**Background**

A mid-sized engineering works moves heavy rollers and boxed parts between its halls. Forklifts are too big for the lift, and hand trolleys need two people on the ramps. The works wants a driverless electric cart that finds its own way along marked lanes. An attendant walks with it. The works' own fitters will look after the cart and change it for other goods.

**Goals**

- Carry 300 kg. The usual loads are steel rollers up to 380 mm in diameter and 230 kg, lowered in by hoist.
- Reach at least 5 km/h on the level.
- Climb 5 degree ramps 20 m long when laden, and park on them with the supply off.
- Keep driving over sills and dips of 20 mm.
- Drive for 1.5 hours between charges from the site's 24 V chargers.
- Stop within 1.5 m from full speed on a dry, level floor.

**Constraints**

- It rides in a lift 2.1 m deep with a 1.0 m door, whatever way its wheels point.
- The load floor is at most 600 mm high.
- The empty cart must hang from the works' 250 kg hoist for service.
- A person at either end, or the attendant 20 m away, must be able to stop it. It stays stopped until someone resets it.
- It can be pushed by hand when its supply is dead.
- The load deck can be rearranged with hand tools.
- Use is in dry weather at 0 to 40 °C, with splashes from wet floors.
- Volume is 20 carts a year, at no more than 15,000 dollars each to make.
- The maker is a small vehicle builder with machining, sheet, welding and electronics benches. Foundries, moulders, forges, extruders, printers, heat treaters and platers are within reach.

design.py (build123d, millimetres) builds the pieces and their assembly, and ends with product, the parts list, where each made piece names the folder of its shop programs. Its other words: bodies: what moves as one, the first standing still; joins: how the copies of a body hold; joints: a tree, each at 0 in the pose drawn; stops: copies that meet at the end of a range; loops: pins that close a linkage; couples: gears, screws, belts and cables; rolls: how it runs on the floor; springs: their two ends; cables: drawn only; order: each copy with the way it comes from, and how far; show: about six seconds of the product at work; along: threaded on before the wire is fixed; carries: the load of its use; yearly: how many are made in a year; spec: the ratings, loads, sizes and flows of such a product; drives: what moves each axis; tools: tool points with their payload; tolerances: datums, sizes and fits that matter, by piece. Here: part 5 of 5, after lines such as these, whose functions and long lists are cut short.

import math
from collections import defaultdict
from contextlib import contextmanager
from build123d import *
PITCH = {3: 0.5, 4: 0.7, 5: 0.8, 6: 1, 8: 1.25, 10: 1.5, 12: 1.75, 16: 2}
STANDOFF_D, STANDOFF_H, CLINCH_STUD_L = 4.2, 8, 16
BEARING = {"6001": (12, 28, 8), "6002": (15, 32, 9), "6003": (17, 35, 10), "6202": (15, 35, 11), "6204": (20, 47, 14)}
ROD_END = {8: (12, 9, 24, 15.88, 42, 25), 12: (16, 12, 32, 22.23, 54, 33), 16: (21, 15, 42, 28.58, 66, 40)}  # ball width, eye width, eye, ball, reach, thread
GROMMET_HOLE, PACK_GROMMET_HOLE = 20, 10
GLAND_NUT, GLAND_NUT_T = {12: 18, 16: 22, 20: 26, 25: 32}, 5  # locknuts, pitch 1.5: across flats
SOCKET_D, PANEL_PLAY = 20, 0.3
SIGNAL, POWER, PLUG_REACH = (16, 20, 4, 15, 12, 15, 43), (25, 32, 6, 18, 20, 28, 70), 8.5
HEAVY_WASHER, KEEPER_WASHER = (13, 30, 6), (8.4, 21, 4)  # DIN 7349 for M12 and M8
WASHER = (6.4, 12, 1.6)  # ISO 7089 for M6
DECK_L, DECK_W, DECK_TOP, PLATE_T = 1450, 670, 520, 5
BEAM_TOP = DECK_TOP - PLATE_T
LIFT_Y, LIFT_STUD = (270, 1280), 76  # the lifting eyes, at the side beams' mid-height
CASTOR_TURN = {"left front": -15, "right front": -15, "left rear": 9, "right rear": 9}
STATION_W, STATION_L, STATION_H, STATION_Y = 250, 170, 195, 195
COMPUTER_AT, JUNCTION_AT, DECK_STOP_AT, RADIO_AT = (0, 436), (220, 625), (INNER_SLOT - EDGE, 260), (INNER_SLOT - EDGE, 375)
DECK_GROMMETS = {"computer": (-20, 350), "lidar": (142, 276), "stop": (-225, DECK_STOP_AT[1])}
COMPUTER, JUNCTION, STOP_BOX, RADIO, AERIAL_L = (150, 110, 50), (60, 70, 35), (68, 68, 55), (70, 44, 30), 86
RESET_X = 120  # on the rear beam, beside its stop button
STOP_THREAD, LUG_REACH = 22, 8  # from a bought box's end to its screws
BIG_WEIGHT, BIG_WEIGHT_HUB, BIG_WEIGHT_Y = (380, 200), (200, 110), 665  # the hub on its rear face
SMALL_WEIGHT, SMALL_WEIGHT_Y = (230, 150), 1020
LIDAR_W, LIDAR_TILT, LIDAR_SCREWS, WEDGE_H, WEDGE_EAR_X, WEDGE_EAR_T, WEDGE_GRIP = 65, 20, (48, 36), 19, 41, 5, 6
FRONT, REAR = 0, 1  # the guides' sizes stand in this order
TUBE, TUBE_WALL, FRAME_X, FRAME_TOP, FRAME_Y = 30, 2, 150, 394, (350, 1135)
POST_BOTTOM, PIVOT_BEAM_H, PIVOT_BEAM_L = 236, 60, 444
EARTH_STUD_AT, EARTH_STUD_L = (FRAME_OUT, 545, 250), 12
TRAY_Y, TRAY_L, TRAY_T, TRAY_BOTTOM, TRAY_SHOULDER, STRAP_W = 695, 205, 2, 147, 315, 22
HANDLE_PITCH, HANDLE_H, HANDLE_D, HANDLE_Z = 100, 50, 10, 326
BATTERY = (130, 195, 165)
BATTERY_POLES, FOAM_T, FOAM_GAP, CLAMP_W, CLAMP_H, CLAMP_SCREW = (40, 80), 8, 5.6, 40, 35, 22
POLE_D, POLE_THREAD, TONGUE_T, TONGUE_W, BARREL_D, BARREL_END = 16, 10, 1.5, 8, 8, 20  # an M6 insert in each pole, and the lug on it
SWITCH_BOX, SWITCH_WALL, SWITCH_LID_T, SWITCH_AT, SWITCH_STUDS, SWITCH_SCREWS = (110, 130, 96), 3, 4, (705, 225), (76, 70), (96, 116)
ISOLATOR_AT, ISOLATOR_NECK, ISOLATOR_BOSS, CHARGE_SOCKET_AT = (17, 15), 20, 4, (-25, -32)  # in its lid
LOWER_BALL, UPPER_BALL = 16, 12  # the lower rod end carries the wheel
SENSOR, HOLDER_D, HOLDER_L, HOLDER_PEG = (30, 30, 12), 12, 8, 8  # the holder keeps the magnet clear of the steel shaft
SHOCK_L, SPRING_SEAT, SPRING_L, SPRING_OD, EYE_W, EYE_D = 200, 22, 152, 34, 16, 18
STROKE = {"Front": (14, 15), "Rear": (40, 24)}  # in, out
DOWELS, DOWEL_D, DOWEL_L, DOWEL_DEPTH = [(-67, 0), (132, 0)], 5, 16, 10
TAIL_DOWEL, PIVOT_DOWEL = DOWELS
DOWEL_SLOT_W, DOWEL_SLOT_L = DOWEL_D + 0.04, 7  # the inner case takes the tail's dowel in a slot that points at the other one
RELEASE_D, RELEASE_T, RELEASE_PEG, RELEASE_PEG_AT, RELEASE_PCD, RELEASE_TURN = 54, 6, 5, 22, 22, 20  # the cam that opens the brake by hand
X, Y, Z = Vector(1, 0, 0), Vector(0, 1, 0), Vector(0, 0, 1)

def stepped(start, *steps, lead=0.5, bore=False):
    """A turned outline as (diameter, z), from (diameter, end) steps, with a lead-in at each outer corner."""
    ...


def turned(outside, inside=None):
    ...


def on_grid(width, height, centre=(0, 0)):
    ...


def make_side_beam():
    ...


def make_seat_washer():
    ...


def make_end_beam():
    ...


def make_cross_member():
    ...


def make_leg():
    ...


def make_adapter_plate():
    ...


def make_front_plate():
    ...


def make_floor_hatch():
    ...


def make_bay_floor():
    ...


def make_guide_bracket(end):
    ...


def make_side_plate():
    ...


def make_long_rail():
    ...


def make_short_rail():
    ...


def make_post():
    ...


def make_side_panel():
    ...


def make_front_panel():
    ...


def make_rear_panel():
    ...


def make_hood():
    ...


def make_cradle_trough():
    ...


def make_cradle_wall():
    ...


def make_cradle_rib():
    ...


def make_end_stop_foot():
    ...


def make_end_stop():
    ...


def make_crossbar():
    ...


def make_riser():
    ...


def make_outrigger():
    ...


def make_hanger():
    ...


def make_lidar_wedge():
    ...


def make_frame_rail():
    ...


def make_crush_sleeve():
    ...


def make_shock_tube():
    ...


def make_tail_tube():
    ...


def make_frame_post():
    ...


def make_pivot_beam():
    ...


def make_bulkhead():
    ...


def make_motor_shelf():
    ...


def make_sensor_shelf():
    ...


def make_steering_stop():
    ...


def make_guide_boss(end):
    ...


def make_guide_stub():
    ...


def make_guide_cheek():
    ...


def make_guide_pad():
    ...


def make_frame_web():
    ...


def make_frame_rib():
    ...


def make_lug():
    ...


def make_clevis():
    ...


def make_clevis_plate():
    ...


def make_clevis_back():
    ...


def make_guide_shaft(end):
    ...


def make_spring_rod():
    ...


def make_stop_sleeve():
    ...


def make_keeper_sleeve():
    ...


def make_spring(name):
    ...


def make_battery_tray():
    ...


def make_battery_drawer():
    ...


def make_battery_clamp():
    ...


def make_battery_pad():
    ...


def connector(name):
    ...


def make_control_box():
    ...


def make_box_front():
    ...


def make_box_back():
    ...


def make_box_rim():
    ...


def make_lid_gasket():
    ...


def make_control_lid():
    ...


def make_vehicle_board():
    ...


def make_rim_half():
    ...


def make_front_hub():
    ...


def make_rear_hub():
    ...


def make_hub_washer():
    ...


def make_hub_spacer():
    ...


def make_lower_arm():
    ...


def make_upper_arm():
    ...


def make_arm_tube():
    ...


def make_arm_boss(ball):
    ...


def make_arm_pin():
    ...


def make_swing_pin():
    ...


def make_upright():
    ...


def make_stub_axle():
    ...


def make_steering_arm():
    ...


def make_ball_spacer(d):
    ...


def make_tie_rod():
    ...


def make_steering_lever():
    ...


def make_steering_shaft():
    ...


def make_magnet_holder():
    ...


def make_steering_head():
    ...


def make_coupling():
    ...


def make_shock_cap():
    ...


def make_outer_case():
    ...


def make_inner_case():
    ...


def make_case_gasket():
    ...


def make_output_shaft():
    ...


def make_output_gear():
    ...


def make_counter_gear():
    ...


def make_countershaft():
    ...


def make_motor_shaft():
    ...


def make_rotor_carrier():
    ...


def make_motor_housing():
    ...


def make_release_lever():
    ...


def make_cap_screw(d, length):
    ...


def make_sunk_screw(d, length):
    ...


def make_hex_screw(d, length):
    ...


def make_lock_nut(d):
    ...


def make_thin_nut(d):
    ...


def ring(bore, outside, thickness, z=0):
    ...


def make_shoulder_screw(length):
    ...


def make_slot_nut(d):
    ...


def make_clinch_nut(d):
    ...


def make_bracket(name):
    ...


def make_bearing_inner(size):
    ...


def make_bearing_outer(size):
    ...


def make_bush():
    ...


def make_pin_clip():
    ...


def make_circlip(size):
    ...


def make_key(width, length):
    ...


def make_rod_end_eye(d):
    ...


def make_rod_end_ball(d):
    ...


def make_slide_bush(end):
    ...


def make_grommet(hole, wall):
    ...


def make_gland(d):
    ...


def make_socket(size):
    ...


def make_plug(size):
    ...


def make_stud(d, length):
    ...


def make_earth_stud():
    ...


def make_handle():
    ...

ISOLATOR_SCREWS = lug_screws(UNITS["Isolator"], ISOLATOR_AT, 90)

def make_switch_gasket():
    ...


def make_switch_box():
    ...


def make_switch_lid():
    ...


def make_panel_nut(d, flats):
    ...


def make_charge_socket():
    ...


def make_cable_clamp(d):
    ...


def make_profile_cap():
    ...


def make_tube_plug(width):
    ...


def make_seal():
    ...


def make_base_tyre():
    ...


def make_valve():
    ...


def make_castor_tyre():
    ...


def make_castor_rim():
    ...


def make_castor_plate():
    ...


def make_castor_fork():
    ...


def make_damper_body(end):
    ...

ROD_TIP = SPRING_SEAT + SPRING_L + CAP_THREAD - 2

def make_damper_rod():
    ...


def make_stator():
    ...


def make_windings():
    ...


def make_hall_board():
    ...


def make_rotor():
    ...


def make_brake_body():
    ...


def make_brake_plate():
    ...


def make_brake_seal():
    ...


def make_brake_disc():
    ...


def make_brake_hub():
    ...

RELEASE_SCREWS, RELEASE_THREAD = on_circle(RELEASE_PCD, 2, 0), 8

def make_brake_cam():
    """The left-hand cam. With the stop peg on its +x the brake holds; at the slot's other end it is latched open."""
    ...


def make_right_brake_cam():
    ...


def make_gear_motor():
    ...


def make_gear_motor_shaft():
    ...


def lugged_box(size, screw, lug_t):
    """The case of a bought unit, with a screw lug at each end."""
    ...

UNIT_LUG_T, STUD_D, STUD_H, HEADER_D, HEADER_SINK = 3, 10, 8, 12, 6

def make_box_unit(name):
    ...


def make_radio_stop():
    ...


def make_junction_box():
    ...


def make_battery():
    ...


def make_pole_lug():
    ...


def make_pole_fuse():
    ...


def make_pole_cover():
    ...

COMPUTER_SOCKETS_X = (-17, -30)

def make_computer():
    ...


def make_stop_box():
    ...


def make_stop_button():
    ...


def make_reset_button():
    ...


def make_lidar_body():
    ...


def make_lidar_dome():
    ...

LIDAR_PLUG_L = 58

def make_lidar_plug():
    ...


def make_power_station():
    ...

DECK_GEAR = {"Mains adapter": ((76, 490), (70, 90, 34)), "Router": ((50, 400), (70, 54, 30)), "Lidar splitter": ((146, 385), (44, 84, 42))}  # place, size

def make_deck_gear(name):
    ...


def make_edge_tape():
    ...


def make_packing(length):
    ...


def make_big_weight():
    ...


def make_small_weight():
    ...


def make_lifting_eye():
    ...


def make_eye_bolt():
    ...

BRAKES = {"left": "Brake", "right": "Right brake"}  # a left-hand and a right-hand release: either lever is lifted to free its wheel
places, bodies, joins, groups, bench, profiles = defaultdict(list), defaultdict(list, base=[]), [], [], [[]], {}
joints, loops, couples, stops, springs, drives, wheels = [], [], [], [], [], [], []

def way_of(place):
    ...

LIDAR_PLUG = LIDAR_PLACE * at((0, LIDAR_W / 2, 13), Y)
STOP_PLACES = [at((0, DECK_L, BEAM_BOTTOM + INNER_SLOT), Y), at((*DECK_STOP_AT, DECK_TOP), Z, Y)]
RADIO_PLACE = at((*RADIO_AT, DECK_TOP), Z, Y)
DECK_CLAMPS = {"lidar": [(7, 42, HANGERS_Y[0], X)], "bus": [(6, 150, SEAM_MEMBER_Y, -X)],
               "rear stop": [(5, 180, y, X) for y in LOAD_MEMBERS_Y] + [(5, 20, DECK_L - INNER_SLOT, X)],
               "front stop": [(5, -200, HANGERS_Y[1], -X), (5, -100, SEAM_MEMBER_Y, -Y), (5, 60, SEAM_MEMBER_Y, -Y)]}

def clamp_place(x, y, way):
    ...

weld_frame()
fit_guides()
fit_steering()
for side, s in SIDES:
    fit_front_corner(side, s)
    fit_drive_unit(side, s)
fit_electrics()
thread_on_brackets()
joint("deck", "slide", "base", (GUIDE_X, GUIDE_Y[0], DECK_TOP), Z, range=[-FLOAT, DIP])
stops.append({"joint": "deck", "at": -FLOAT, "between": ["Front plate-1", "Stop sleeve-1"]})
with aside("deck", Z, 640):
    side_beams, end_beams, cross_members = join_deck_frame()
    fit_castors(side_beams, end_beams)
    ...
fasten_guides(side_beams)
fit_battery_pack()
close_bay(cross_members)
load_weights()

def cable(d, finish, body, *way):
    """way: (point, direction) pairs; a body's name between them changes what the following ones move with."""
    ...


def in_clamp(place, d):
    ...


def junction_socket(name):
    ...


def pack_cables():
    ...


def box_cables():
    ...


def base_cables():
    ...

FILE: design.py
def deck_cables():
    low, computer_front = BEAM_TOP - 26, COMPUTER_AT[1] - COMPUTER[1] / 2
    face = lambda name, way: Vector(*DECK_GEAR[name][0], DECK_TOP + DECK_GEAR[name][1][2] / 2) + way * abs(way.dot(Vector(DECK_GEAR[name][1]))) / 2
    down = lambda name, x=0: [((DECK_GROMMETS[name][0] + x, DECK_GROMMETS[name][1], z), -Z) for z in (DECK_TOP - 1, BEAM_TOP - 2)]
    held = lambda name, k=0: in_clamp(clamp_place(*DECK_CLAMPS[name][k][1:]), DECK_CLAMPS[name][k][0])
    stop_side = lambda k, way: (STOP_PLACES[k] * Pos(0, 0, 28)).position + way * (STOP_BOX[1] / 2)
    return [
        cable(7, "black", "deck", (face("Lidar splitter", -Y) - Y * 24, -Y), ((143, 298, DECK_TOP + 21), -Y), *down("lidar"), ((105, 262, 470), (-1, -0.3, -0.3)), ((45, 235, 452), (-0.6, -1, 0)), (held("lidar"), -Y), ((38, 130, 385), (0, -0.4, -1)),
              ((40, 70, 300), (-0.1, -1, 0)), ((18, -25, 335), (-0.2, -1, 0.6)), ((8, -62, 400), (-0.1, -0.3, 1)), ((LIDAR_PLUG * Pos(0, 0, LIDAR_PLUG_L)).position, -way_of(LIDAR_PLUG))),
        cable(6, "black", "deck", ((-50, STATION_Y + STATION_L / 2, DECK_TOP + 60), Y), ((-55, 380, DECK_TOP + 14), Y), ((-30, 470, DECK_TOP + 10), (0.6, 0.6, 0)), (face("Mains adapter", -X), X)),
        cable(4, "white", "deck", (face("Mains adapter", X), X), ((142, 462, DECK_TOP + 20), (0.2, -1, 0)), (face("Lidar splitter", Y), -Y)),
        cable(5, "black", "deck", (face("Lidar splitter", -X) - Y * 26, -X), ((10, 350, DECK_TOP + 24), -X), *down("computer", 3), ((COMPUTER_SOCKETS_X[0], computer_front, low), Y)),
        cable(4, "blue", "deck", (face("Router", -X), -X), ((-23, 374, DECK_TOP + 20), -Y), *down("computer", -3), ((COMPUTER_SOCKETS_X[1], computer_front, low), Y)),
        cable(6, "grey", "deck", ((COMPUTER[0] / 2, COMPUTER_AT[1] + 24, low - 8), X), ((140, 475, 456), (1, 0.8, -0.3)), (held("bus"), Y), (junction_socket("bus"), Z)),
        cable(5, "yellow", "deck", (junction_socket("rear stop"), -Z), ((203, 630, 448), -X), ((170, 665, 450), (-0.1, 1, 0)), (held("rear stop"), Y), (held("rear stop", 1), Y), ((70, 1310, 410), (-0.7, 1, -0.3)),
              (held("rear stop", 2), Y), ((0, 1456, 382), Y), (stop_side(0, -Z), Z)),
        cable(4, "blue", "deck", (stop_side(0, X), X), (stop_side(0, -X) + X * RESET_X, X)),
        cable(5, "yellow", "deck", ((RADIO_PLACE * Pos(-RADIO[0] / 2, 0, 20)).position, -Y), (stop_side(1, Y), -Y)),
        cable(5, "yellow", "deck", (stop_side(1, X), X), *down("stop"), ((-209, 268, 464), (0.6, 0.4, -0.7)), (held("front stop"), Y), ((-150, 480, 448), (0.3, 1, 0)),
              (held("front stop", 1), X), (held("front stop", 2), X), ((140, 622, 484), (0.6, 1, 0.2)), ((JUNCTION_AT[0] - JUNCTION[0] / 2, JUNCTION_AT[1] + 22, low), X)),
    ]


def copies(name, piece):
    return [place * piece for place in places[name]]


if __name__ == "__main__":
    assembly = Compound(children=[
        *copies("Side beam", make_side_beam()),  # Side beam
        *copies("End beam", make_end_beam()),  # End beam
        *copies("Cross member", make_cross_member()),  # Cross member
        *copies("Leg", make_leg()),  # Leg
        *copies("Long rail", make_long_rail()),  # Long rail
        *copies("Short rail", make_short_rail()),  # Short rail
        *copies("Post", make_post()),  # Post
        *copies("Crossbar", make_crossbar()),  # Crossbar
        *copies("Riser", make_riser()),  # Riser
        *copies("Outrigger", make_outrigger()),  # Outrigger
        *copies("Hanger", make_hanger()),  # Hanger
        *copies("Adapter plate", make_adapter_plate()),  # Adapter plate
        *copies("Guide bracket", make_guide_bracket(FRONT)),  # Guide bracket
        *copies("Rear guide bracket", make_guide_bracket(REAR)),  # Rear guide bracket
        *copies("Release lever", make_release_lever()),  # Release lever
        *copies("Steering head", make_steering_head()),  # Steering head
        *copies("Magnet holder", make_magnet_holder()),  # Magnet holder
        *copies("Rotor carrier", make_rotor_carrier()),  # Rotor carrier
        *copies("Motor housing", make_motor_housing()),  # Motor housing
        *copies("Front plate", make_front_plate()),  # Front plate
        *copies("Bay floor", make_bay_floor()),  # Bay floor
        *copies("Floor hatch", make_floor_hatch()),  # Floor hatch
        *copies("Side panel", make_side_panel()),  # Side panel
        *copies("Front panel", make_front_panel()),  # Front panel
        *copies("Rear panel", make_rear_panel()),  # Rear panel
        *copies("Hood", make_hood()),  # Hood
        *copies("Side plate", make_side_plate()),  # Side plate
        *copies("Frame rail", make_frame_rail()),  # Frame rail
        *copies("Shock tube", make_shock_tube()),  # Shock tube
        *copies("Tail tube", make_tail_tube()),  # Tail tube
        *copies("Frame post", make_frame_post()),  # Frame post
        *copies("Pivot beam", make_pivot_beam()),  # Pivot beam
        *copies("Crush sleeve", make_crush_sleeve()),  # Crush sleeve
        *copies("Bulkhead", make_bulkhead()),  # Bulkhead
        *copies("Motor shelf", make_motor_shelf()),  # Motor shelf
        *copies("Sensor shelf", make_sensor_shelf()),  # Sensor shelf
        *copies("Steering stop", make_steering_stop()),  # Steering stop
        *copies("Guide pad", make_guide_pad()),  # Guide pad
        *copies("Guide boss", make_guide_boss(FRONT)),  # Guide boss
        *copies("Rear guide boss", make_guide_boss(REAR)),  # Rear guide boss
        *copies("Guide stub", make_guide_stub()),  # Guide stub
        *copies("Guide cheek", make_guide_cheek()),  # Guide cheek
        *copies("Frame web", make_frame_web()),  # Frame web
        *copies("Frame rib", make_frame_rib()),  # Frame rib
        *copies("Lug", make_lug()),  # Lug
        *copies("Clevis", make_clevis()),  # Clevis
        *copies("Clevis plate", make_clevis_plate()),  # Clevis plate
        *copies("Clevis back", make_clevis_back()),  # Clevis back
        *copies("Arm tube", make_arm_tube()),  # Arm tube
        *copies("Arm boss", make_arm_boss(UPPER_BALL)),  # Arm boss
        *copies("Lower boss", make_arm_boss(LOWER_BALL)),  # Lower boss
        *copies("Shock cap", make_shock_cap()),  # Shock cap
        *copies("Lower arm", make_lower_arm()),  # Lower arm
        *copies("Upper arm", make_upper_arm()),  # Upper arm
        *copies("Upright", make_upright()),  # Upright
        *copies("Stub axle", make_stub_axle()),  # Stub axle
        *copies("Steering arm", make_steering_arm()),  # Steering arm
        *copies("Steering shaft", make_steering_shaft()),  # Steering shaft
        *copies("Steering lever", make_steering_lever()),  # Steering lever
        *copies("Hub washer", make_hub_washer()),  # Hub washer
        *copies("Cradle trough", make_cradle_trough()),  # Cradle trough
        *copies("Cradle wall", make_cradle_wall()),  # Cradle wall
        *copies("Cradle rib", make_cradle_rib()),  # Cradle rib
        *copies("End stop", make_end_stop()),  # End stop
        *copies("End stop foot", make_end_stop_foot()),  # End stop foot
        *copies("Battery tray", make_battery_tray()),  # Battery tray
        *copies("Battery drawer", make_battery_drawer()),  # Battery drawer
        *copies("Battery clamp", make_battery_clamp()),  # Battery clamp
        *copies("Control box", make_control_box()),  # Control box
        *copies("Box front", make_box_front()),  # Box front
        *copies("Box back", make_box_back()),  # Box back
        *copies("Box rim", make_box_rim()),  # Box rim
        *copies("Lid gasket", make_lid_gasket()),  # Lid gasket
        *copies("Control lid", make_control_lid()),  # Control lid
        *copies("Rim half", make_rim_half()),  # Rim half
        *copies("Front hub", make_front_hub()),  # Front hub
        *copies("Rear hub", make_rear_hub()),  # Rear hub
        *copies("Arm pin", make_arm_pin()),  # Arm pin
        *copies("Swing pin", make_swing_pin()),  # Swing pin
        *copies("Coupling", make_coupling()),  # Coupling
        *copies("Tie rod", make_tie_rod()),  # Tie rod
        *copies("Spring rod", make_spring_rod()),  # Spring rod
        *copies("Seat washer", make_seat_washer()),  # Seat washer
        *copies("Hub spacer", make_hub_spacer()),  # Hub spacer
        *copies("Ball spacer 8", make_ball_spacer(8)),  # Ball spacer 8
        *copies("Ball spacer 12", make_ball_spacer(12)),  # Ball spacer 12

        *copies("Ball spacer 16", make_ball_spacer(16)),  # Ball spacer 16
        *copies("Guide shaft", make_guide_shaft(FRONT)),  # Guide shaft
        *copies("Rear guide shaft", make_guide_shaft(REAR)),  # Rear guide shaft
        *copies("Stop sleeve", make_stop_sleeve()),  # Stop sleeve
        *copies("Keeper sleeve", make_keeper_sleeve()),  # Keeper sleeve
        *copies("Lidar wedge", make_lidar_wedge()),  # Lidar wedge
        *copies("Outer case", make_outer_case()),  # Outer case
        *copies("Inner case", make_inner_case()),  # Inner case
        *copies("Case gasket", make_case_gasket()),  # Case gasket
        *copies("Output shaft", make_output_shaft()),  # Output shaft
        *copies("Output gear", make_output_gear()),  # Output gear
        *copies("Counter gear", make_counter_gear()),  # Counter gear
        *copies("Countershaft", make_countershaft()),  # Countershaft
        *copies("Motor shaft", make_motor_shaft()),  # Motor shaft
        *copies("Front spring", make_spring("Front spring")),  # Front spring
        *copies("Rear spring", make_spring("Rear spring")),  # Rear spring
        *copies("Load spring", make_spring("Load spring")),  # Load spring
        *copies("Front load spring", make_spring("Front load spring")),  # Front load spring
        *copies("Vehicle board", make_vehicle_board()),  # Vehicle board
        *copies("Cap screw M3x6", make_cap_screw(3, 6)),  # Cap screw M3x6
        *copies("Cap screw M3x10", make_cap_screw(3, 10)),  # Cap screw M3x10
        *copies("Cap screw M4x8", make_cap_screw(4, 8)),  # Cap screw M4x8
        *copies("Cap screw M4x10", make_cap_screw(4, 10)),  # Cap screw M4x10
        *copies("Cap screw M4x50", make_cap_screw(4, 50)),  # Cap screw M4x50
        *copies("Cap screw M5x8", make_cap_screw(5, 8)),  # Cap screw M5x8
        *copies("Cap screw M5x10", make_cap_screw(5, 10)),  # Cap screw M5x10
        *copies("Cap screw M5x12", make_cap_screw(5, 12)),  # Cap screw M5x12
        *copies("Cap screw M5x16", make_cap_screw(5, 16)),  # Cap screw M5x16
        *copies("Cap screw M5x45", make_cap_screw(5, 45)),  # Cap screw M5x45
        *copies("Cap screw M6x10", make_cap_screw(6, 10)),  # Cap screw M6x10
        *copies("Cap screw M6x12", make_cap_screw(6, 12)),  # Cap screw M6x12
        *copies("Cap screw M6x14", make_cap_screw(6, 14)),  # Cap screw M6x14
        *copies("Cap screw M6x16", make_cap_screw(6, 16)),  # Cap screw M6x16
        *copies("Cap screw M6x20", make_cap_screw(6, 20)),  # Cap screw M6x20
        *copies("Cap screw M6x45", make_cap_screw(6, 45)),  # Cap screw M6x45
        *copies("Cap screw M8x10", make_cap_screw(8, 10)),  # Cap screw M8x10
        *copies("Cap screw M8x40", make_cap_screw(8, 40)),  # Cap screw M8x40
        *copies("Cap screw M8x110", make_cap_screw(8, 110)),  # Cap screw M8x110
        *copies("Cap screw M8x130", make_cap_screw(8, 130)),  # Cap screw M8x130
        *copies("Cap screw M12x25", make_cap_screw(12, 25)),  # Cap screw M12x25
        *copies("Cap screw M12x40", make_cap_screw(12, 40)),  # Cap screw M12x40
        *copies("Cap screw M16x50", make_cap_screw(16, 50)),  # Cap screw M16x50
        *copies("Sunk screw M5x12", make_sunk_screw(5, 12)),  # Sunk screw M5x12
        *copies("Sunk screw M6x50", make_sunk_screw(6, 50)),  # Sunk screw M6x50
        *copies("Sunk screw M8x30", make_sunk_screw(8, 30)),  # Sunk screw M8x30
        *copies("Hex screw M8x20", make_hex_screw(8, 20)),  # Hex screw M8x20
        *copies("Hex screw M8x25", make_hex_screw(8, 25)),  # Hex screw M8x25
        *copies("Hex screw M10x20", make_hex_screw(10, 20)),  # Hex screw M10x20
        *copies("Lock nut M4", make_lock_nut(4)),  # Lock nut M4
        *copies("Lock nut M6", make_lock_nut(6)),  # Lock nut M6
        *copies("Lock nut M8", make_lock_nut(8)),  # Lock nut M8
        *copies("Lock nut M12", make_lock_nut(12)),  # Lock nut M12
        *copies("Thin nut M8", make_thin_nut(8)),  # Thin nut M8
        *copies("Thin nut M12", make_thin_nut(12)),  # Thin nut M12
        *copies("Thin nut M16", make_thin_nut(16)),  # Thin nut M16
        *copies("Slot nut M5", make_slot_nut(5)),  # Slot nut M5
        *copies("Slot nut M6", make_slot_nut(6)),  # Slot nut M6
        *copies("Clinch nut M4", make_clinch_nut(4)),  # Clinch nut M4
        *copies("Clinch nut M6", make_clinch_nut(6)),  # Clinch nut M6
        *copies("Stud M4", make_stud(4, CLINCH_STUD_L)),  # Stud M4
        *copies("Stud M6", make_stud(6, CLINCH_STUD_L)),  # Stud M6
        *copies("Earth stud", make_earth_stud()),  # Earth stud
        *copies("Shoulder screw 8x25", make_shoulder_screw(25)),  # Shoulder screw 8x25
        *copies("Shoulder screw 8x40", make_shoulder_screw(40)),  # Shoulder screw 8x40
        *copies("Circlip 14", make_circlip(14)),  # Circlip 14
        *copies("Circlip 15", make_circlip(15)),  # Circlip 15
        *copies("Circlip 20", make_circlip(20)),  # Circlip 20
        *copies("Circlip 47", make_circlip(47)),  # Circlip 47
        *copies("Key 5x16", make_key(5, 16)),  # Key 5x16
        *copies("Key 5x20", make_key(5, 20)),  # Key 5x20
        *copies("Key 6x20", make_key(6, 20)),  # Key 6x20
        *copies("Key 6x32", make_key(6, 32)),  # Key 6x32
        *copies("Bearing 6001 inner", make_bearing_inner("6001")),  # Bearing 6001 inner
        *copies("Bearing 6001 outer", make_bearing_outer("6001")),  # Bearing 6001 outer
        *copies("Bearing 6002 inner", make_bearing_inner("6002")),  # Bearing 6002 inner
        *copies("Bearing 6002 outer", make_bearing_outer("6002")),  # Bearing 6002 outer
        *copies("Bearing 6003 inner", make_bearing_inner("6003")),  # Bearing 6003 inner
        *copies("Bearing 6003 outer", make_bearing_outer("6003")),  # Bearing 6003 outer
        *copies("Bearing 6202 inner", make_bearing_inner("6202")),  # Bearing 6202 inner
        *copies("Bearing 6202 outer", make_bearing_outer("6202")),  # Bearing 6202 outer
        *copies("Bearing 6204 inner", make_bearing_inner("6204")),  # Bearing 6204 inner
        *copies("Bearing 6204 outer", make_bearing_outer("6204")),  # Bearing 6204 outer
        *copies("Rod end M8 eye", make_rod_end_eye(8)),  # Rod end M8 eye
        *copies("Rod end M8 ball", make_rod_end_ball(8)),  # Rod end M8 ball
        *copies("Rod end M12 eye", make_rod_end_eye(12)),  # Rod end M12 eye
        *copies("Rod end M12 ball", make_rod_end_ball(12)),  # Rod end M12 ball
        *copies("Rod end M16 eye", make_rod_end_eye(16)),  # Rod end M16 eye
        *copies("Rod end M16 ball", make_rod_end_ball(16)),  # Rod end M16 ball
        *copies("Corner bracket", make_bracket("Corner bracket")),  # Corner bracket
        *copies("Small bracket", make_bracket("Small bracket")),  # Small bracket
        *copies("Tube plug 30", make_tube_plug(TUBE)),  # Tube plug 30
        *copies("Tube plug 60", make_tube_plug(PIVOT_BEAM_H)),  # Tube plug 60
        *copies("Heavy washer", ring(*HEAVY_WASHER)),  # Heavy washer
        *copies("Keeper washer", ring(*KEEPER_WASHER)),  # Keeper washer
        *copies("Washer M6", ring(*WASHER)),  # Washer M6
        *copies("Rim nut", make_lock_nut(6)),  # Rim nut
        *copies("Standoff", ring(3, STANDOFF_D, STANDOFF_H)),  # Standoff
        *copies("Dowel", turned(stepped(0, (DOWEL_D, DOWEL_L)))),  # Dowel
        *copies("Magnet", turned(stepped(0, (6, 3), lead=0.2))),  # Magnet
        *copies("Deck grommet", make_grommet(GROMMET_HOLE, PLATE_T)),  # Deck grommet
        *copies("Pack grommet", make_grommet(PACK_GROMMET_HOLE, TRAY_T)),  # Pack grommet
        *copies("Cable gland M12", make_gland(12)),  # Cable gland M12
        *copies("Cable gland M20", make_gland(20)),  # Cable gland M20
        *copies("Gland nut M12", make_panel_nut(12, GLAND_NUT[12])),  # Gland nut M12
        *copies("Gland nut M16", make_panel_nut(16, GLAND_NUT[16])),  # Gland nut M16
        *copies("Gland nut M20", make_panel_nut(20, GLAND_NUT[20])),  # Gland nut M20
        *copies("Gland nut M25", make_panel_nut(25, GLAND_NUT[25])),  # Gland nut M25
        *copies("Deck socket", make_socket(SIGNAL)),  # Deck socket
        *copies("Deck plug", make_plug(SIGNAL)),  # Deck plug
        *copies("Steering socket", make_socket(SIGNAL)),  # Steering socket
        *copies("Steering plug", make_plug(SIGNAL)),  # Steering plug
        *copies("Sensor socket", make_socket(SIGNAL)),  # Sensor socket
        *copies("Sensor plug", make_plug(SIGNAL)),  # Sensor plug
        *copies("Brake socket", make_socket(SIGNAL)),  # Brake socket
        *copies("Brake plug", make_plug(SIGNAL)),  # Brake plug
        *copies("Motor socket", make_socket(POWER)),  # Motor socket
        *copies("Motor plug", make_plug(POWER)),  # Motor plug
        *copies("Battery socket", make_socket(POWER)),  # Battery socket
        *copies("Battery plug", make_plug(POWER)),  # Battery plug
        *copies("Cable clamp 3", make_cable_clamp(3)),  # Cable clamp 3
        *copies("Cable clamp 5", make_cable_clamp(5)),  # Cable clamp 5
        *copies("Cable clamp 6", make_cable_clamp(6)),  # Cable clamp 6
        *copies("Cable clamp 7", make_cable_clamp(7)),  # Cable clamp 7
        *copies("Charge socket", make_charge_socket()),  # Charge socket
        *copies("Socket nut", make_panel_nut(SOCKET_D, 24)),  # Socket nut
        *copies("Shaft seal", make_seal()),  # Shaft seal
        *copies("Tyre valve", make_valve()),  # Tyre valve
        *copies("Steering motor", make_gear_motor()),  # Steering motor
        *copies("Steering motor shaft", make_gear_motor_shaft()),  # Steering motor shaft
        *copies("Angle sensor", lugged_box(SENSOR, 4, UNIT_LUG_T)),  # Angle sensor
        *copies("Junction box", make_junction_box()),  # Junction box
        *copies("Stop box", make_stop_box()),  # Stop box
        *copies("Big weight packing", make_packing(BIG_WEIGHT[1])),  # Big weight packing
        *copies("Small weight packing", make_packing(SMALL_WEIGHT[1])),  # Small weight packing
        *copies("Bush", make_bush()),  # Bush
        *copies("Pin clip", make_pin_clip()),  # Pin clip
        *copies("Slide bush", make_slide_bush(FRONT)),  # Slide bush
        *copies("Rear slide bush", make_slide_bush(REAR)),  # Rear slide bush
        *copies("Profile cap", make_profile_cap()),  # Profile cap
        *copies("Base tyre", make_base_tyre()),  # Base tyre
        *copies("Castor plate", make_castor_plate()),  # Castor plate
        *copies("Castor fork", make_castor_fork()),  # Castor fork
        *copies("Castor rim", make_castor_rim()),  # Castor rim
        *copies("Castor tyre", make_castor_tyre()),  # Castor tyre
        *copies("Stator", make_stator()),  # Stator
        *copies("Windings", make_windings()),  # Windings
        *copies("Hall board", make_hall_board()),  # Hall board
        *copies("Rotor", make_rotor()),  # Rotor
        *copies("Brake body", make_brake_body()),  # Brake body
        *copies("Brake plate", make_brake_plate()),  # Brake plate
        *copies("Brake disc", make_brake_disc()),  # Brake disc
        *copies("Brake seal", make_brake_seal()),  # Brake seal
        *copies("Brake cam", make_brake_cam()),  # Brake cam
        *copies("Right brake body", make_brake_body()),  # Right brake body
        *copies("Right brake plate", make_brake_plate()),  # Right brake plate
        *copies("Right brake disc", make_brake_disc()),  # Right brake disc
        *copies("Right brake seal", make_brake_seal()),  # Right brake seal
        *copies("Right brake cam", make_right_brake_cam()),  # Right brake cam
        *copies("Brake hub", make_brake_hub()),  # Brake hub
        *copies("Battery", make_battery()),  # Battery
        *copies("Pole lug", make_pole_lug()),  # Pole lug
        *copies("Pole fuse", make_pole_fuse()),  # Pole fuse
        *copies("Pole cover", make_pole_cover()),  # Pole cover
        *copies("Battery pad", make_battery_pad()),  # Battery pad
        *copies("Drawer handle", make_handle()),  # Drawer handle
        *copies("Switch box", make_switch_box()),  # Switch box
        *copies("Switch gasket", make_switch_gasket()),  # Switch gasket
        *copies("Switch lid", make_switch_lid()),  # Switch lid
        *copies("Computer", make_computer()),  # Computer
        *copies("Stop button", make_stop_button()),  # Stop button
        *copies("Reset box", make_stop_box()),  # Reset box
        *copies("Reset button", make_reset_button()),  # Reset button
        *copies("Lidar body", make_lidar_body()),  # Lidar body
        *copies("Lidar dome", make_lidar_dome()),  # Lidar dome
        *copies("Lidar plug", make_lidar_plug()),  # Lidar plug
        *copies("Power station", make_power_station()),  # Power station
        *copies("Edge tape", make_edge_tape()),  # Edge tape
        *copies("Big weight", make_big_weight()),  # Big weight
        *copies("Small weight", make_small_weight()),  # Small weight
        *copies("Eye bolt", make_eye_bolt()),  # Eye bolt
        *copies("Lifting eye", make_lifting_eye()),  # Lifting eye
        *copies("Front damper body", make_damper_body("Front")),  # Front damper body
        *copies("Rear damper body", make_damper_body("Rear")),  # Rear damper body
        *copies("Front damper rod", make_damper_rod()),  # Front damper rod
        *copies("Rear damper rod", make_damper_rod()),  # Rear damper rod
        *copies("Fuse holder", make_box_unit("Fuse holder")),  # Fuse holder
        *copies("Isolator", make_box_unit("Isolator")),  # Isolator
        *copies("Contactor", make_box_unit("Contactor")),  # Contactor
        *copies("Motor controller", make_box_unit("Motor controller")),  # Motor controller
        *copies("Safety relay", make_box_unit("Safety relay")),  # Safety relay
        *copies("Radio stop", make_radio_stop()),  # Radio stop
        *copies("Mains adapter", make_deck_gear("Mains adapter")),  # Mains adapter
        *copies("Router", make_deck_gear("Router")),  # Router
        *copies("Lidar splitter", make_deck_gear("Lidar splitter")),  # Lidar splitter
    ])


def made(material, finish, *names):
    return {name: {"folder": name.lower().replace(" ", "_"), "material": material, "finish": finish} for name in names}


def bought(what, material, finish, grams, **more):
    return {"bought": what, "material": material, "finish": finish, "grams": grams, **more}


def thread(male, d, start, end, pitch=None):
    return {"male": male, "d": d, "pitch": pitch or PITCH[d], "from": list(start), "to": list(end)}


def brake_parts(side):
    unit = f"sealed spring-applied brake 4 N m, 24 V, 87 x 42.3, flange, with a latching {side}-hand release, which forces its NC switch open"
    parts = {"body": bought(unit, "mild steel S235", "zinc steel", 876), "plate": bought(unit, "mild steel S235", "nitrided grey steel", 207),
             "disc": bought(unit, "aluminium disc with linings", "black linings", 45), "seal": bought(unit, "rubber", "black rubber", 10),
             "cam": bought(unit, "mild steel S235", "zinc steel", 150, threads=[thread(False, 5, (x, y, RELEASE_T), (x, y, RELEASE_T - RELEASE_THREAD)) for x, y in RELEASE_SCREWS])}
    return {f"{BRAKES[side]} {part}": facts for part, facts in parts.items()}


def castors(steer):
    """How far each castor swivels from where it stands, as it trails round a bend."""
    return {f"{name} castor": (1 if "front" in name else -0.5) * steer - turn for name, turn in CASTOR_TURN.items()}


STANDARDS = {"Cap screw": "ISO4762", "Sunk screw": "ISO10642", "Hex screw": "ISO4017", "Lock nut": "ISO10511", "Thin nut": "ISO4035", "Clinch nut": "CLINCH", "Washer": "ISO7089"}
CASTOR = "swivel castor, top plate 156 x 156, pneumatic wheel 248 x 78, 180 kg"
MOTOR = "frameless brushless motor 85 x 13, 24 V winding, 1.1 N m at 2925 rpm, 17 A, Hall sensors"
CONTACTS = {"Deck": "M12, 12 contacts, 1.5 A", "Steering": "M12, 3 contacts, 4 A", "Sensor": "M12, 5 contacts, 4 A", "Brake": "M12, 4 contacts, 4 A",
            "Motor": "size 28, 3 contacts of 50 A and 5 for signals", "Battery": "size 28, 2 contacts of 60 A and 3 of 10 A"}
GEAR_MOTOR = "planetary gear motor 60 mm, 24 V 35 W, 10 rpm, 20 N m, keyed shaft 14, IP54"
LIDAR = "dome lidar 65 x 65 x 60, 360 x 59 degrees, 9 to 27 V 7 W, Ethernet, with its M12 plug"
STOP = "emergency stop box with screw lugs, 40 mm latching head, 2 NC with positive opening"
RESET = "push-button box with screw lugs, flush blue 22 mm button, 1 NO, IP65"

product = {
    "name": "Autonomous transport cart",
    "yearly": 20,
    "pieces": {
        **made("aluminium 6063-T6", "aluminium", "Side beam", "End beam", "Cross member", "Leg", "Long rail", "Short rail", "Post", "Crossbar", "Riser", "Outrigger", "Hanger"),
        **made("aluminium 6061-T6", "aluminium", "Adapter plate", "Guide bracket", "Steering head", "Magnet holder", "Rotor carrier", "Motor housing"),
        **made("aluminium 5052-H32", "polished aluminium", "Front plate", "Bay floor", "Floor hatch", "Side panel", "Front panel", "Rear panel", "Hood"),
        **made("aluminium 5052-H32", "black paint", "Side plate"),
        **made("aluminium 5052-H32", "aluminium", "Control box", "Box front", "Box back", "Box rim", "Control lid"),
        **made("aluminium 5052-H32", "#66707f paint", "Battery drawer"),
        **made("aluminium 6061-T6", "black paint", "Release lever"),
        **made("mild steel S235", "black paint", "Frame rail", "Shock tube", "Tail tube", "Frame post", "Pivot beam", "Crush sleeve", "Bulkhead", "Motor shelf", "Sensor shelf", "Steering stop", "Guide pad", "Guide boss", "Guide stub", "Guide cheek", "Frame web", "Frame rib", "Lug", "Clevis", "Clevis plate", "Clevis back", "Arm tube", "Arm boss", "Lower boss", "Shock cap"),
        **made("structural steel S355", "black paint", "Lower arm", "Upper arm", "Upright", "Stub axle", "Steering arm"),
        **made("structural steel S355", "zinc steel", "Steering shaft", "Steering lever", "Hub washer"),
        **made("mild steel S235", "dark grey paint", "Cradle trough", "Cradle wall", "Cradle rib", "End stop", "End stop foot"),
        **made("mild steel S235", "zinc steel", "Keeper sleeve"),
        **made("steel DC01", "#66707f paint", "Battery tray", "Battery clamp"),
        **made("steel DC01", "black paint", "Rim half"),
        **made("steel C45", "black paint", "Front hub", "Rear hub"),
        **made("steel C45", "zinc steel", "Arm pin", "Swing pin", "Coupling", "Tie rod"),
        **made("stainless steel 303", "stainless steel", "Spring rod", "Seat washer", "Hub spacer", "Ball spacer 8", "Ball spacer 12", "Ball spacer 16"),
        **made("hardened shaft steel", "chrome", "Guide shaft"),
        **made("acetal (POM)", "black plastic", "Stop sleeve"),
        **made("ASA", "#e4dcae plastic", "Lidar wedge"),
        **made("aluminium A356", "cast aluminium", "Outer case", "Inner case"),
        **made("card", "#5d7f6b plastic", "Case gasket"),
        **made("rubber EPDM", "black rubber", "Lid gasket"),
        **made("alloy steel 42CrMo4", "steel", "Output shaft"),
        **made("case-hardening steel 16MnCr5", "steel", "Output gear", "Counter gear", "Countershaft", "Motor shaft"),
        **made("spring steel", "#d9dccb paint", "Front spring"),
        **made("spring steel", "#c8401e paint", "Rear spring"),
        **made("spring steel", "black paint", "Load spring", "Front load spring"),
        **made("FR4", "green plastic", "Vehicle board"),
        **made("mild steel S235", "black paint", "Rear guide boss"),
        **made("hardened shaft steel", "chrome", "Rear guide shaft"),
        **made("aluminium 6061-T6", "aluminium", "Rear guide bracket"),
        **{name: {"bought": f"{STANDARDS[kind]} {size}", "finish": "zinc steel"} for name in places for kind, _, size in [name.rpartition(" ")] if kind in STANDARDS},
        **{f"Bearing {size} {part}": {"bought": f"BEARING {size}"} for size in BEARING for part in ("inner", "outer")},
        **{f"Slot nut M{d}": bought(f"hammer nut for profile 30, slot 8, M{d}, steel", "mild steel", "zinc steel", 3.4, threads=[thread(False, d, (0, 0, 1.6), (0, 0, -4.2))]) for d in (5, 6)},
        **{f"Shoulder screw 8x{length}": bought(f"shoulder screw 8 x {length}, M6, ISO 7379, 12.9", "alloy steel 12.9", "zinc steel", 7 + 0.4 * length, threads=[thread(True, 6, (0, 0, 0), (0, 0, -11))]) for length in (25, 40)},
        **{f"Key {w}x{length}": bought(f"parallel key DIN6885 A {w} x {w} x {length}, steel C45", "steel C45", "bright steel", round(0.0074 * w * w * length, 1)) for w, length in ((5, 16), (5, 20), (6, 20), (6, 32))},
        **{f"Rod end M{d} eye": bought(f"rod end M{d}, male, right-hand, bore {d}, {kn} kN", "zinc steel", "zinc steel", grams, threads=[thread(True, d, (0, 0, -ROD_END[d][4]), (0, 0, ROD_END[d][5] - ROD_END[d][4]))]) for d, kn, grams in ((8, 10, 21.7), (12, 19, 59), (16, 23.2, 131.8))},
        **{f"Rod end M{d} ball": bought(f"rod end M{d}, male, right-hand, bore {d}, {kn} kN", "bearing steel", "chrome", grams) for d, kn, grams in ((8, 10, 10.3), (12, 19, 26), (16, 23.2, 53.2))},
        **{f"{end} damper body": bought(f"oil damper with spring seat and inner bump rubber, stroke {sum(STROKE[end])}", "steel", "zinc steel", 210) for end in STROKE},
        **{f"{end} damper rod": bought(f"oil damper with spring seat and inner bump rubber, stroke {sum(STROKE[end])}", "steel", "chrome", 55, threads=[thread(True, 8, (0, 0, SPRING_SEAT + SPRING_L), (0, 0, ROD_TIP))]) for end in STROKE},
        **{f"Stud M{d}": {"bought": f"STUD M{d}x{CLINCH_STUD_L}"} for d in (4, 6)},
        "Earth stud": bought("weld stud M6 x 12, ISO 13918 PT, steel 4.8, copper plated", "mild steel S235", "copper plated steel", 2.3, threads=[thread(True, 6, (0, 0, 1), (0, 0, EARTH_STUD_L))]),
        "Circlip 14": bought("shaft circlip DIN 471 14 x 1, groove 13.4 x 1.1", "spring steel", "blackened spring steel", 0.6),
        "Circlip 15": bought("shaft circlip DIN 471 15 x 1, groove 14.3 x 1.1", "spring steel", "blackened spring steel", 0.7),
        "Circlip 20": bought("shaft circlip DIN 471 20 x 1.2, groove 19 x 1.3", "spring steel", "blackened spring steel", 1.3),
        "Circlip 47": bought("bore circlip DIN 472 47 x 1.75, groove 49.5 x 1.85", "spring steel", "blackened spring steel", 6.5),
        "Pin clip": {"bought": "DIN6799 9"},
        "Standoff": {"bought": "STANDOFF M3x8"},
        "Dowel": {"bought": "ISO2338 5x16"},
        "Magnet": {"bought": "MAGNET 6x3"},
        "Rim nut": {"bought": "ISO10511 M6", "finish": "blackened steel"},
        "Heavy washer": bought("heavy washer DIN 7349 M12, 13 x 30 x 6, zinc steel", "mild steel", "zinc steel", 27),
        "Keeper washer": bought("heavy washer DIN 7349 M8, 8.4 x 21 x 4, zinc steel", "mild steel", "zinc steel", 9),
        **{f"Tube plug {h}": bought(f"tube end plug or cap, plug for tube {h} x 30 x 1-2.5", "polyethylene", "black plastic", grams) for h, grams in ((30, 4.9), (60, 11.1))},
        "Corner bracket": bought("die-cast corner bracket 40 x 40 x 28 for slot 8 profile", "aluminium A380", "cast aluminium", 30),
        "Small bracket": bought("die-cast corner bracket 28 x 28 x 28 for slot 8 profile", "aluminium A380", "cast aluminium", 15),
        "Profile cap": bought("end cap for profile 30 x 60", "PA6", "dark grey plastic", 6),
        "Bush": bought("flanged plain bush 12 x 14 x 15, flange 20, plastic", "filled pa6 with solid lubricant", "dark grey plastic", 1.1),
        "Slide bush": bought("sealed linear ball bush 25 x 40 x 59, two-flat flange 62 x 46, 980 N", "bearing steel", "nickel", 320),
        "Rear slide bush": bought("sealed linear ball bush 30 x 45 x 64, two-flat flange 74 x 51, 1570 N, 2740 N static", "bearing steel", "nickel", 390),
        "Shaft seal": bought("rotary shaft seal 30 x 42 x 7, type A, nbr", "rubber", "black rubber", 10),
        "Deck grommet": bought("push-in grommet with tapered lip, hole 20, panel 5", "rubber", "black rubber", 3),
        "Pack grommet": bought("push-in grommet with tapered lip, hole 10, panel 2", "rubber", "black rubber", 0.5),
        "Cable gland M12": {"bought": "GLAND M12"},
        "Cable gland M20": bought("cable gland M20 x 1.5, cable 7 to 13 mm, nylon, IP68", "PA6", "grey plastic", 11, threads=[thread(True, 20, (0, 0, 0), (0, 0, -8), 1.5)]),
        **{f"Gland nut M{d}": bought(f"nylon locknut M{d} x 1.5 for a cable gland", "PA6", "grey plastic", d / 10, threads=[thread(False, d, (0, 0, 0), (0, 0, GLAND_NUT_T), 1.5)]) for d in GLAND_NUT},
        **{f"{kind} socket": bought(f"keyed panel socket {contacts}, IP67", "PA6", "black plastic", 45 if panel > 16 else 15,
                                    threads=[thread(True, panel, (0, 0, 0), (0, 0, -tail), 1.5), thread(False, mate, (0, 0, face), (0, 0, face - PLUG_REACH - 0.5), 1)])
           for kind, contacts in CONTACTS.items() for panel, _, face, tail, mate, *_ in [connector(kind)]},
        **{f"{kind} plug": bought(f"keyed cable plug {contacts}, IP67", "PA6", "black plastic", 60 if mate > 12 else 15, threads=[thread(True, mate, (0, 0, 0), (0, 0, -PLUG_REACH), 1)])
           for kind, contacts in CONTACTS.items() for mate in [connector(kind)[4]]},
        **{f"Cable clamp {d}": bought(f"nylon cable clamp for {d} mm, M5", "PA6", "black plastic", 1) for d in (3, 5, 6, 7)},
        "Charge socket": bought("sealed panel socket M20 for the off-board charger, 2 female contacts of 15 A and an NC contact that the plug opens", "PA6", "black plastic", 14, threads=[thread(True, SOCKET_D, (0, 0, 0), (0, 0, -10), 1)]),
        "Socket nut": bought("panel nut M20 x 1", "PA6", "black plastic", 2, threads=[thread(False, SOCKET_D, (0, 0, 0), (0, 0, GLAND_NUT_T), 1)]),
        "Base tyre": bought("pneumatic tyre 2.50-6, 272 x 66, for a 6 in rim, with inner tube, 120 kg", "rubber", "#3a3a3c rubber", 1100),
        "Tyre valve": bought("rubber-footed tyre valve", "rubber", "chrome", 8),
        "Castor plate": bought(CASTOR, "mild steel S235", "zinc steel", 1000),
        "Castor fork": bought(CASTOR, "mild steel S235", "zinc steel", 1150),
        "Castor rim": bought(CASTOR, "mild steel S235", "zinc steel", 850),
        "Castor tyre": bought(CASTOR, "rubber", "#4a423c rubber", 1050),
        "Stator": bought(MOTOR, "laminated silicon steel", "steel", 164),
        "Windings": bought(MOTOR, "copper, potted", "copper", 84),
        "Hall board": bought(MOTOR, "glass-epoxy board", "green plastic", 3.5),
        "Rotor": bought(MOTOR, "steel ring with neodymium magnets", "nickel", 120),
        **brake_parts("left"),
        **brake_parts("right"),
        "Brake hub": bought("hexagon hub 22 for a spring-applied brake, bore 14 with keyway, 18 long", "steel C45", "steel", 36),
        "Steering motor": bought(GEAR_MOTOR, "steel", "black paint", 1500),
        "Steering motor shaft": bought(GEAR_MOTOR, "steel", "steel", 65),
        "Angle sensor": bought("absolute magnetic angle sensor, 3.3 V, analogue, IP54", "PBT-GF30", "black plastic", 20),
        "Battery": bought("sealed lead-acid battery 12 V 35 Ah, 195 x 130 x 165, M6 poles", "ABS", "dark grey plastic", 11000,
                          threads=[thread(False, 6, (BATTERY_POLES[0], s * BATTERY_POLES[1], BATTERY[2] + STUD_H), (BATTERY_POLES[0], s * BATTERY_POLES[1], BATTERY[2] + STUD_H - POLE_THREAD)) for s in (1, -1)]),
        "Pole lug": bought("crimp ring lug 6 mm2, M6, tinned", "copper", "tin", 4),
        "Pole fuse": bought("battery terminal fuse 80 A, 58 V, breaking 2000 A, insulated, with an M6 tongue", "copper", "black plastic", 35),
        "Pole cover": bought("push-on battery terminal cover for a 16 mm pole", "rubber", "black rubber", 4),
        "Battery pad": bought("self-adhesive foam strip 40 x 8", "foam", "black foam", 5),
        "Drawer handle": bought("bow handle, pitch 100, 50 high, M5", "aluminium", "aluminium", 38, threads=[thread(False, 5, (s * HANDLE_PITCH / 2, 0, 0), (s * HANDLE_PITCH / 2, 0, 12)) for s in (1, -1)]),
        "Switch box": bought("enclosure 110 x 130 x 96, IP66, drilled to order", "PC", "grey plastic", 240,
                             threads=[thread(False, 4, (x, y, SWITCH_BOX[2]), (x, y, SWITCH_BOX[2] - 10)) for x, y in on_grid(*SWITCH_SCREWS)]),
        "Switch gasket": bought("enclosure gasket 110 x 130 x 2, EPDM", "rubber", "black rubber", 4),
        "Switch lid": bought("enclosure lid 110 x 130, IP66, drilled to order", "PC", "grey plastic", 65,
                             threads=[thread(False, 4, (x, y, -ISOLATOR_BOSS), (x, y, 6 - ISOLATOR_BOSS)) for x, y in ISOLATOR_SCREWS]),
        "Fuse holder": bought("four-way fuse holder with fuses of 60 A, 15 A and twice 5 A, 32 V", "PA6-GF30 V0", "black plastic", 85),
        "Isolator": bought("battery isolator switch 100 A, 24 V, sealed neck", "PA6-GF30 V0", "black plastic", 130),
        "Contactor": bought("DC contactor 100 A with mirror contact, coil 24 V 5 W", "PA6-GF30 V0", "black plastic", 260),
        "Motor controller": bought("dual brushless motor controller 24 V, 2 x 45 A peak, CAN, pre-charge from its key input, two-channel safe torque off", "aluminium", "black paint", 900),
        "Safety relay": bought("two-channel safety relay 24 V with cross-fault and feedback monitoring and a monitored manual reset, 4 NO 6 A, PL e", "PA6", "yellow plastic", 160),
        "Radio stop": bought("radio stop set 868 MHz: receiver with its aerial, 24 V, two fail-safe contacts, IP65, and hand transmitter", "ABS", "grey plastic", 110),
        "Lifting eye": bought("swivel lifting eye M8 x 76, 300 kg in every direction", "steel", "zinc steel", 210, threads=[thread(True, 8, (0, 0, -LIFT_STUD), (0, 0, 0))]),
        "Computer": bought("fanless navigation computer 19 V 35 W, Ethernet and CAN", "aluminium", "black paint", 900),
        "Junction box": bought("junction box with M12 sockets, for CAN, both stop loops and the reset", "PC", "grey plastic", 120),
        "Stop box": bought(STOP, "ABS", "yellow plastic", 120, threads=[thread(False, STOP_THREAD, (0, 0, STOP_BOX[2]), (0, 0, STOP_BOX[2] - 12), 1)]),
        "Stop button": bought(STOP, "PA6", "red plastic", 28, threads=[thread(True, STOP_THREAD, (0, 0, 0), (0, 0, -10), 1)]),
        "Reset box": bought(RESET, "ABS", "grey plastic", 110, threads=[thread(False, STOP_THREAD, (0, 0, STOP_BOX[2]), (0, 0, STOP_BOX[2] - 12), 1)]),
        "Reset button": bought(RESET, "PA6", "blue plastic", 15, threads=[thread(True, STOP_THREAD, (0, 0, 0), (0, 0, -10), 1)]),
        "Lidar body": bought(LIDAR, "aluminium", "aluminium", 225, threads=[thread(False, 3, (x, y, 0), (x, y, 5)) for x, y in on_grid(*LIDAR_SCREWS)]),
        "Lidar dome": bought(LIDAR, "PC", "#0c1a24 plastic", 40),
        "Lidar plug": bought(LIDAR, "PA6", "white plastic", 25),
        "Power station": bought("portable power station, lithium battery 500 Wh, with its own protection and thermistor", "ABS", "#45464b plastic", 5600),
        "Mains adapter": bought("power adapter 19 V 65 W, class II", "PC-ABS V0", "white plastic", 240),
        "Router": bought("wireless router 3 W, fed with 12 to 24 V over Ethernet", "ABS", "black plastic", 90),
        "Lidar splitter": bought("lidar interface box in a rain wrap: passes on 19 V and Ethernet", "ABS", "#b9bdc2 plastic", 130),
        "Edge tape": bought("self-adhesive edge tape 50 mm", "PVC", "#dcdfe0 plastic", 14, flexible=True),
        "Big weight": bought("steel test weight 229 kg", "steel", "#7a5546 paint", 229000, prop=True, threads=[thread(False, 20, (0, BIG_WEIGHT[0] / 2 - 2, BIG_WEIGHT[1] / 2), (0, BIG_WEIGHT[0] / 2 - 38, BIG_WEIGHT[1] / 2), 2.5)]),
        "Small weight": bought("steel test weight 49 kg", "steel", "#75605a paint", 49000, prop=True, threads=[thread(False, 20, (0, SMALL_WEIGHT[0] / 2 - 2, SMALL_WEIGHT[1] / 2), (0, SMALL_WEIGHT[0] / 2 - 38, SMALL_WEIGHT[1] / 2), 2.5)]),
        "Eye bolt": bought("eye bolt M20, 1200 kg, steel C15E", "forged steel C15E", "#66544c paint", 419, prop=True, threads=[thread(True, 20, (0, 0, -30), (0, 0, 0), 2.5)]),
        "Big weight packing": bought("packing sheet 2 mm, 400 x 200", "HDPE", "white plastic", 150, prop=True),
        "Small weight packing": bought("packing sheet 2 mm, 400 x 150", "HDPE", "#4c5560 plastic", 115, prop=True),
    },
    "bodies": dict(bodies),
    "joins": joins,
    "joints": joints,
    "loops": loops,
    "couples": couples,
    "stops": stops,
    "springs": springs,
    "drives": drives,
    "rolls": {"along": [0, -1, 0], "wheels": wheels},
    "tools": [{"on": "Cradle trough-1", "at": [0, 850, 790], "payload_kg": 300}],

    # Rails and what hangs on them:
    # The pack, two 35 Ah batteries in series, has covered poles, and an 80 A fuse on the plus pole that guards the lead to its switch box against a short.
    #   The other fuses lie in that box, and one plug parts the pack from the cart. Its lead has 2 x 6 mm2 and 3 x 0.75 mm2. The charger's socket has a 15 A fuse and 1.5 mm2.
    # 24 V traction: 60 A fuse, isolator, contactor, motor controller; 6 mm2. The controller charges its capacitors from its key input before the contactor closes.
    #   Each drive motor (17 A, 41 A peak) and its Hall sensors: one channel of the motor controller, by one 12 mm cable of 3 x 4 mm2 and 5 signal cores.
    # 24 V steering, from behind the isolator, fused at 5 A, and switched by the safety relay.
    #   Steering motor (1.5 A, 2.6 A peak): the board's bridge, which reports its current and its faults, 2 x 0.75 mm2. On a fault the cart is stopped.
    # 24 V control, from behind the isolator, fused at 5 A: vehicle board, safety relay, the controller's key input, and through a 0.5 A self-resetting fuse the radio stop.
    #   Two stop loops run from the safety relay by the deck lead and junction box through both buttons and the radio stop. The relay finds a short between them or to 24 V,
    #   and closes only when the reset button on the rear beam is pressed and let go while the contactor's mirror contact, in series with it, shows it open;
    #   the reset's two cores run in the rear stop's cable and the deck lead. The relay switches the controller's torque-off inputs, the steering rail, and the rail of the
    #   contactor's coil (0.2 A) and both brakes (0.83 A each), which have a transistor each, 2 x 0.5 mm2, and a 43 V clamp, so that they drop out at once.
    #   The relay's own supply (0.1 A) runs through three closed contacts in series: the charge socket's and those of both hand releases. A charger's plug, a lifted lever,
    #   a broken core, a plug left off or a short to ground drops the relay without any firmware; the microcontroller only reads where the chain is open.
    # 3.3 V, 0.5 A, from the board's converter: microcontroller, CAN, and the angle sensor by 3 x 0.14 mm2.
    # CAN: computer, junction box, deck lead, vehicle board, motor controller.
    # 19 V, 3.4 A, from the power station's adapter to the splitter, which feeds the lidar (7 W) and the computer (35 W); the computer feeds the router (3 W).
    # Inside a box each lead ends in a keyed plug or a ring lug, and is drawn bare to its terminal
    "cables": pack_cables() + box_cables() + base_cables() + deck_cables(),
    "order": groups + bench[0],
    "show": [
        {"move": {"roll": 600, **castors(0)}, "seconds": 2},
        {"move": {"roll": 900, "steering": 30, **castors(30)}, "seconds": 1.2},
        {"move": {"roll": 1200, "steering": -30, **castors(-30)}, "seconds": 1.6},
        {"move": {"roll": 1500, "steering": 0, **castors(0)}, "seconds": 1.2},
    ],
    "carries": [{"on": ["Cradle trough-1"], "newtons": 3000}],
    # The flanks of the dowel's slot clock the halves of the gear case; they are finished in the set-up that reams the round hole
    "tolerances": {"Inner case": {"features": [{"at": [TAIL_DOWEL[0], s * DOWEL_SLOT_W / 2, DOWEL_DEPTH / 2], "place": 0.02} for s in (1, -1)]}},
    "spec": {"grams": 188000, "volts": 24},
}
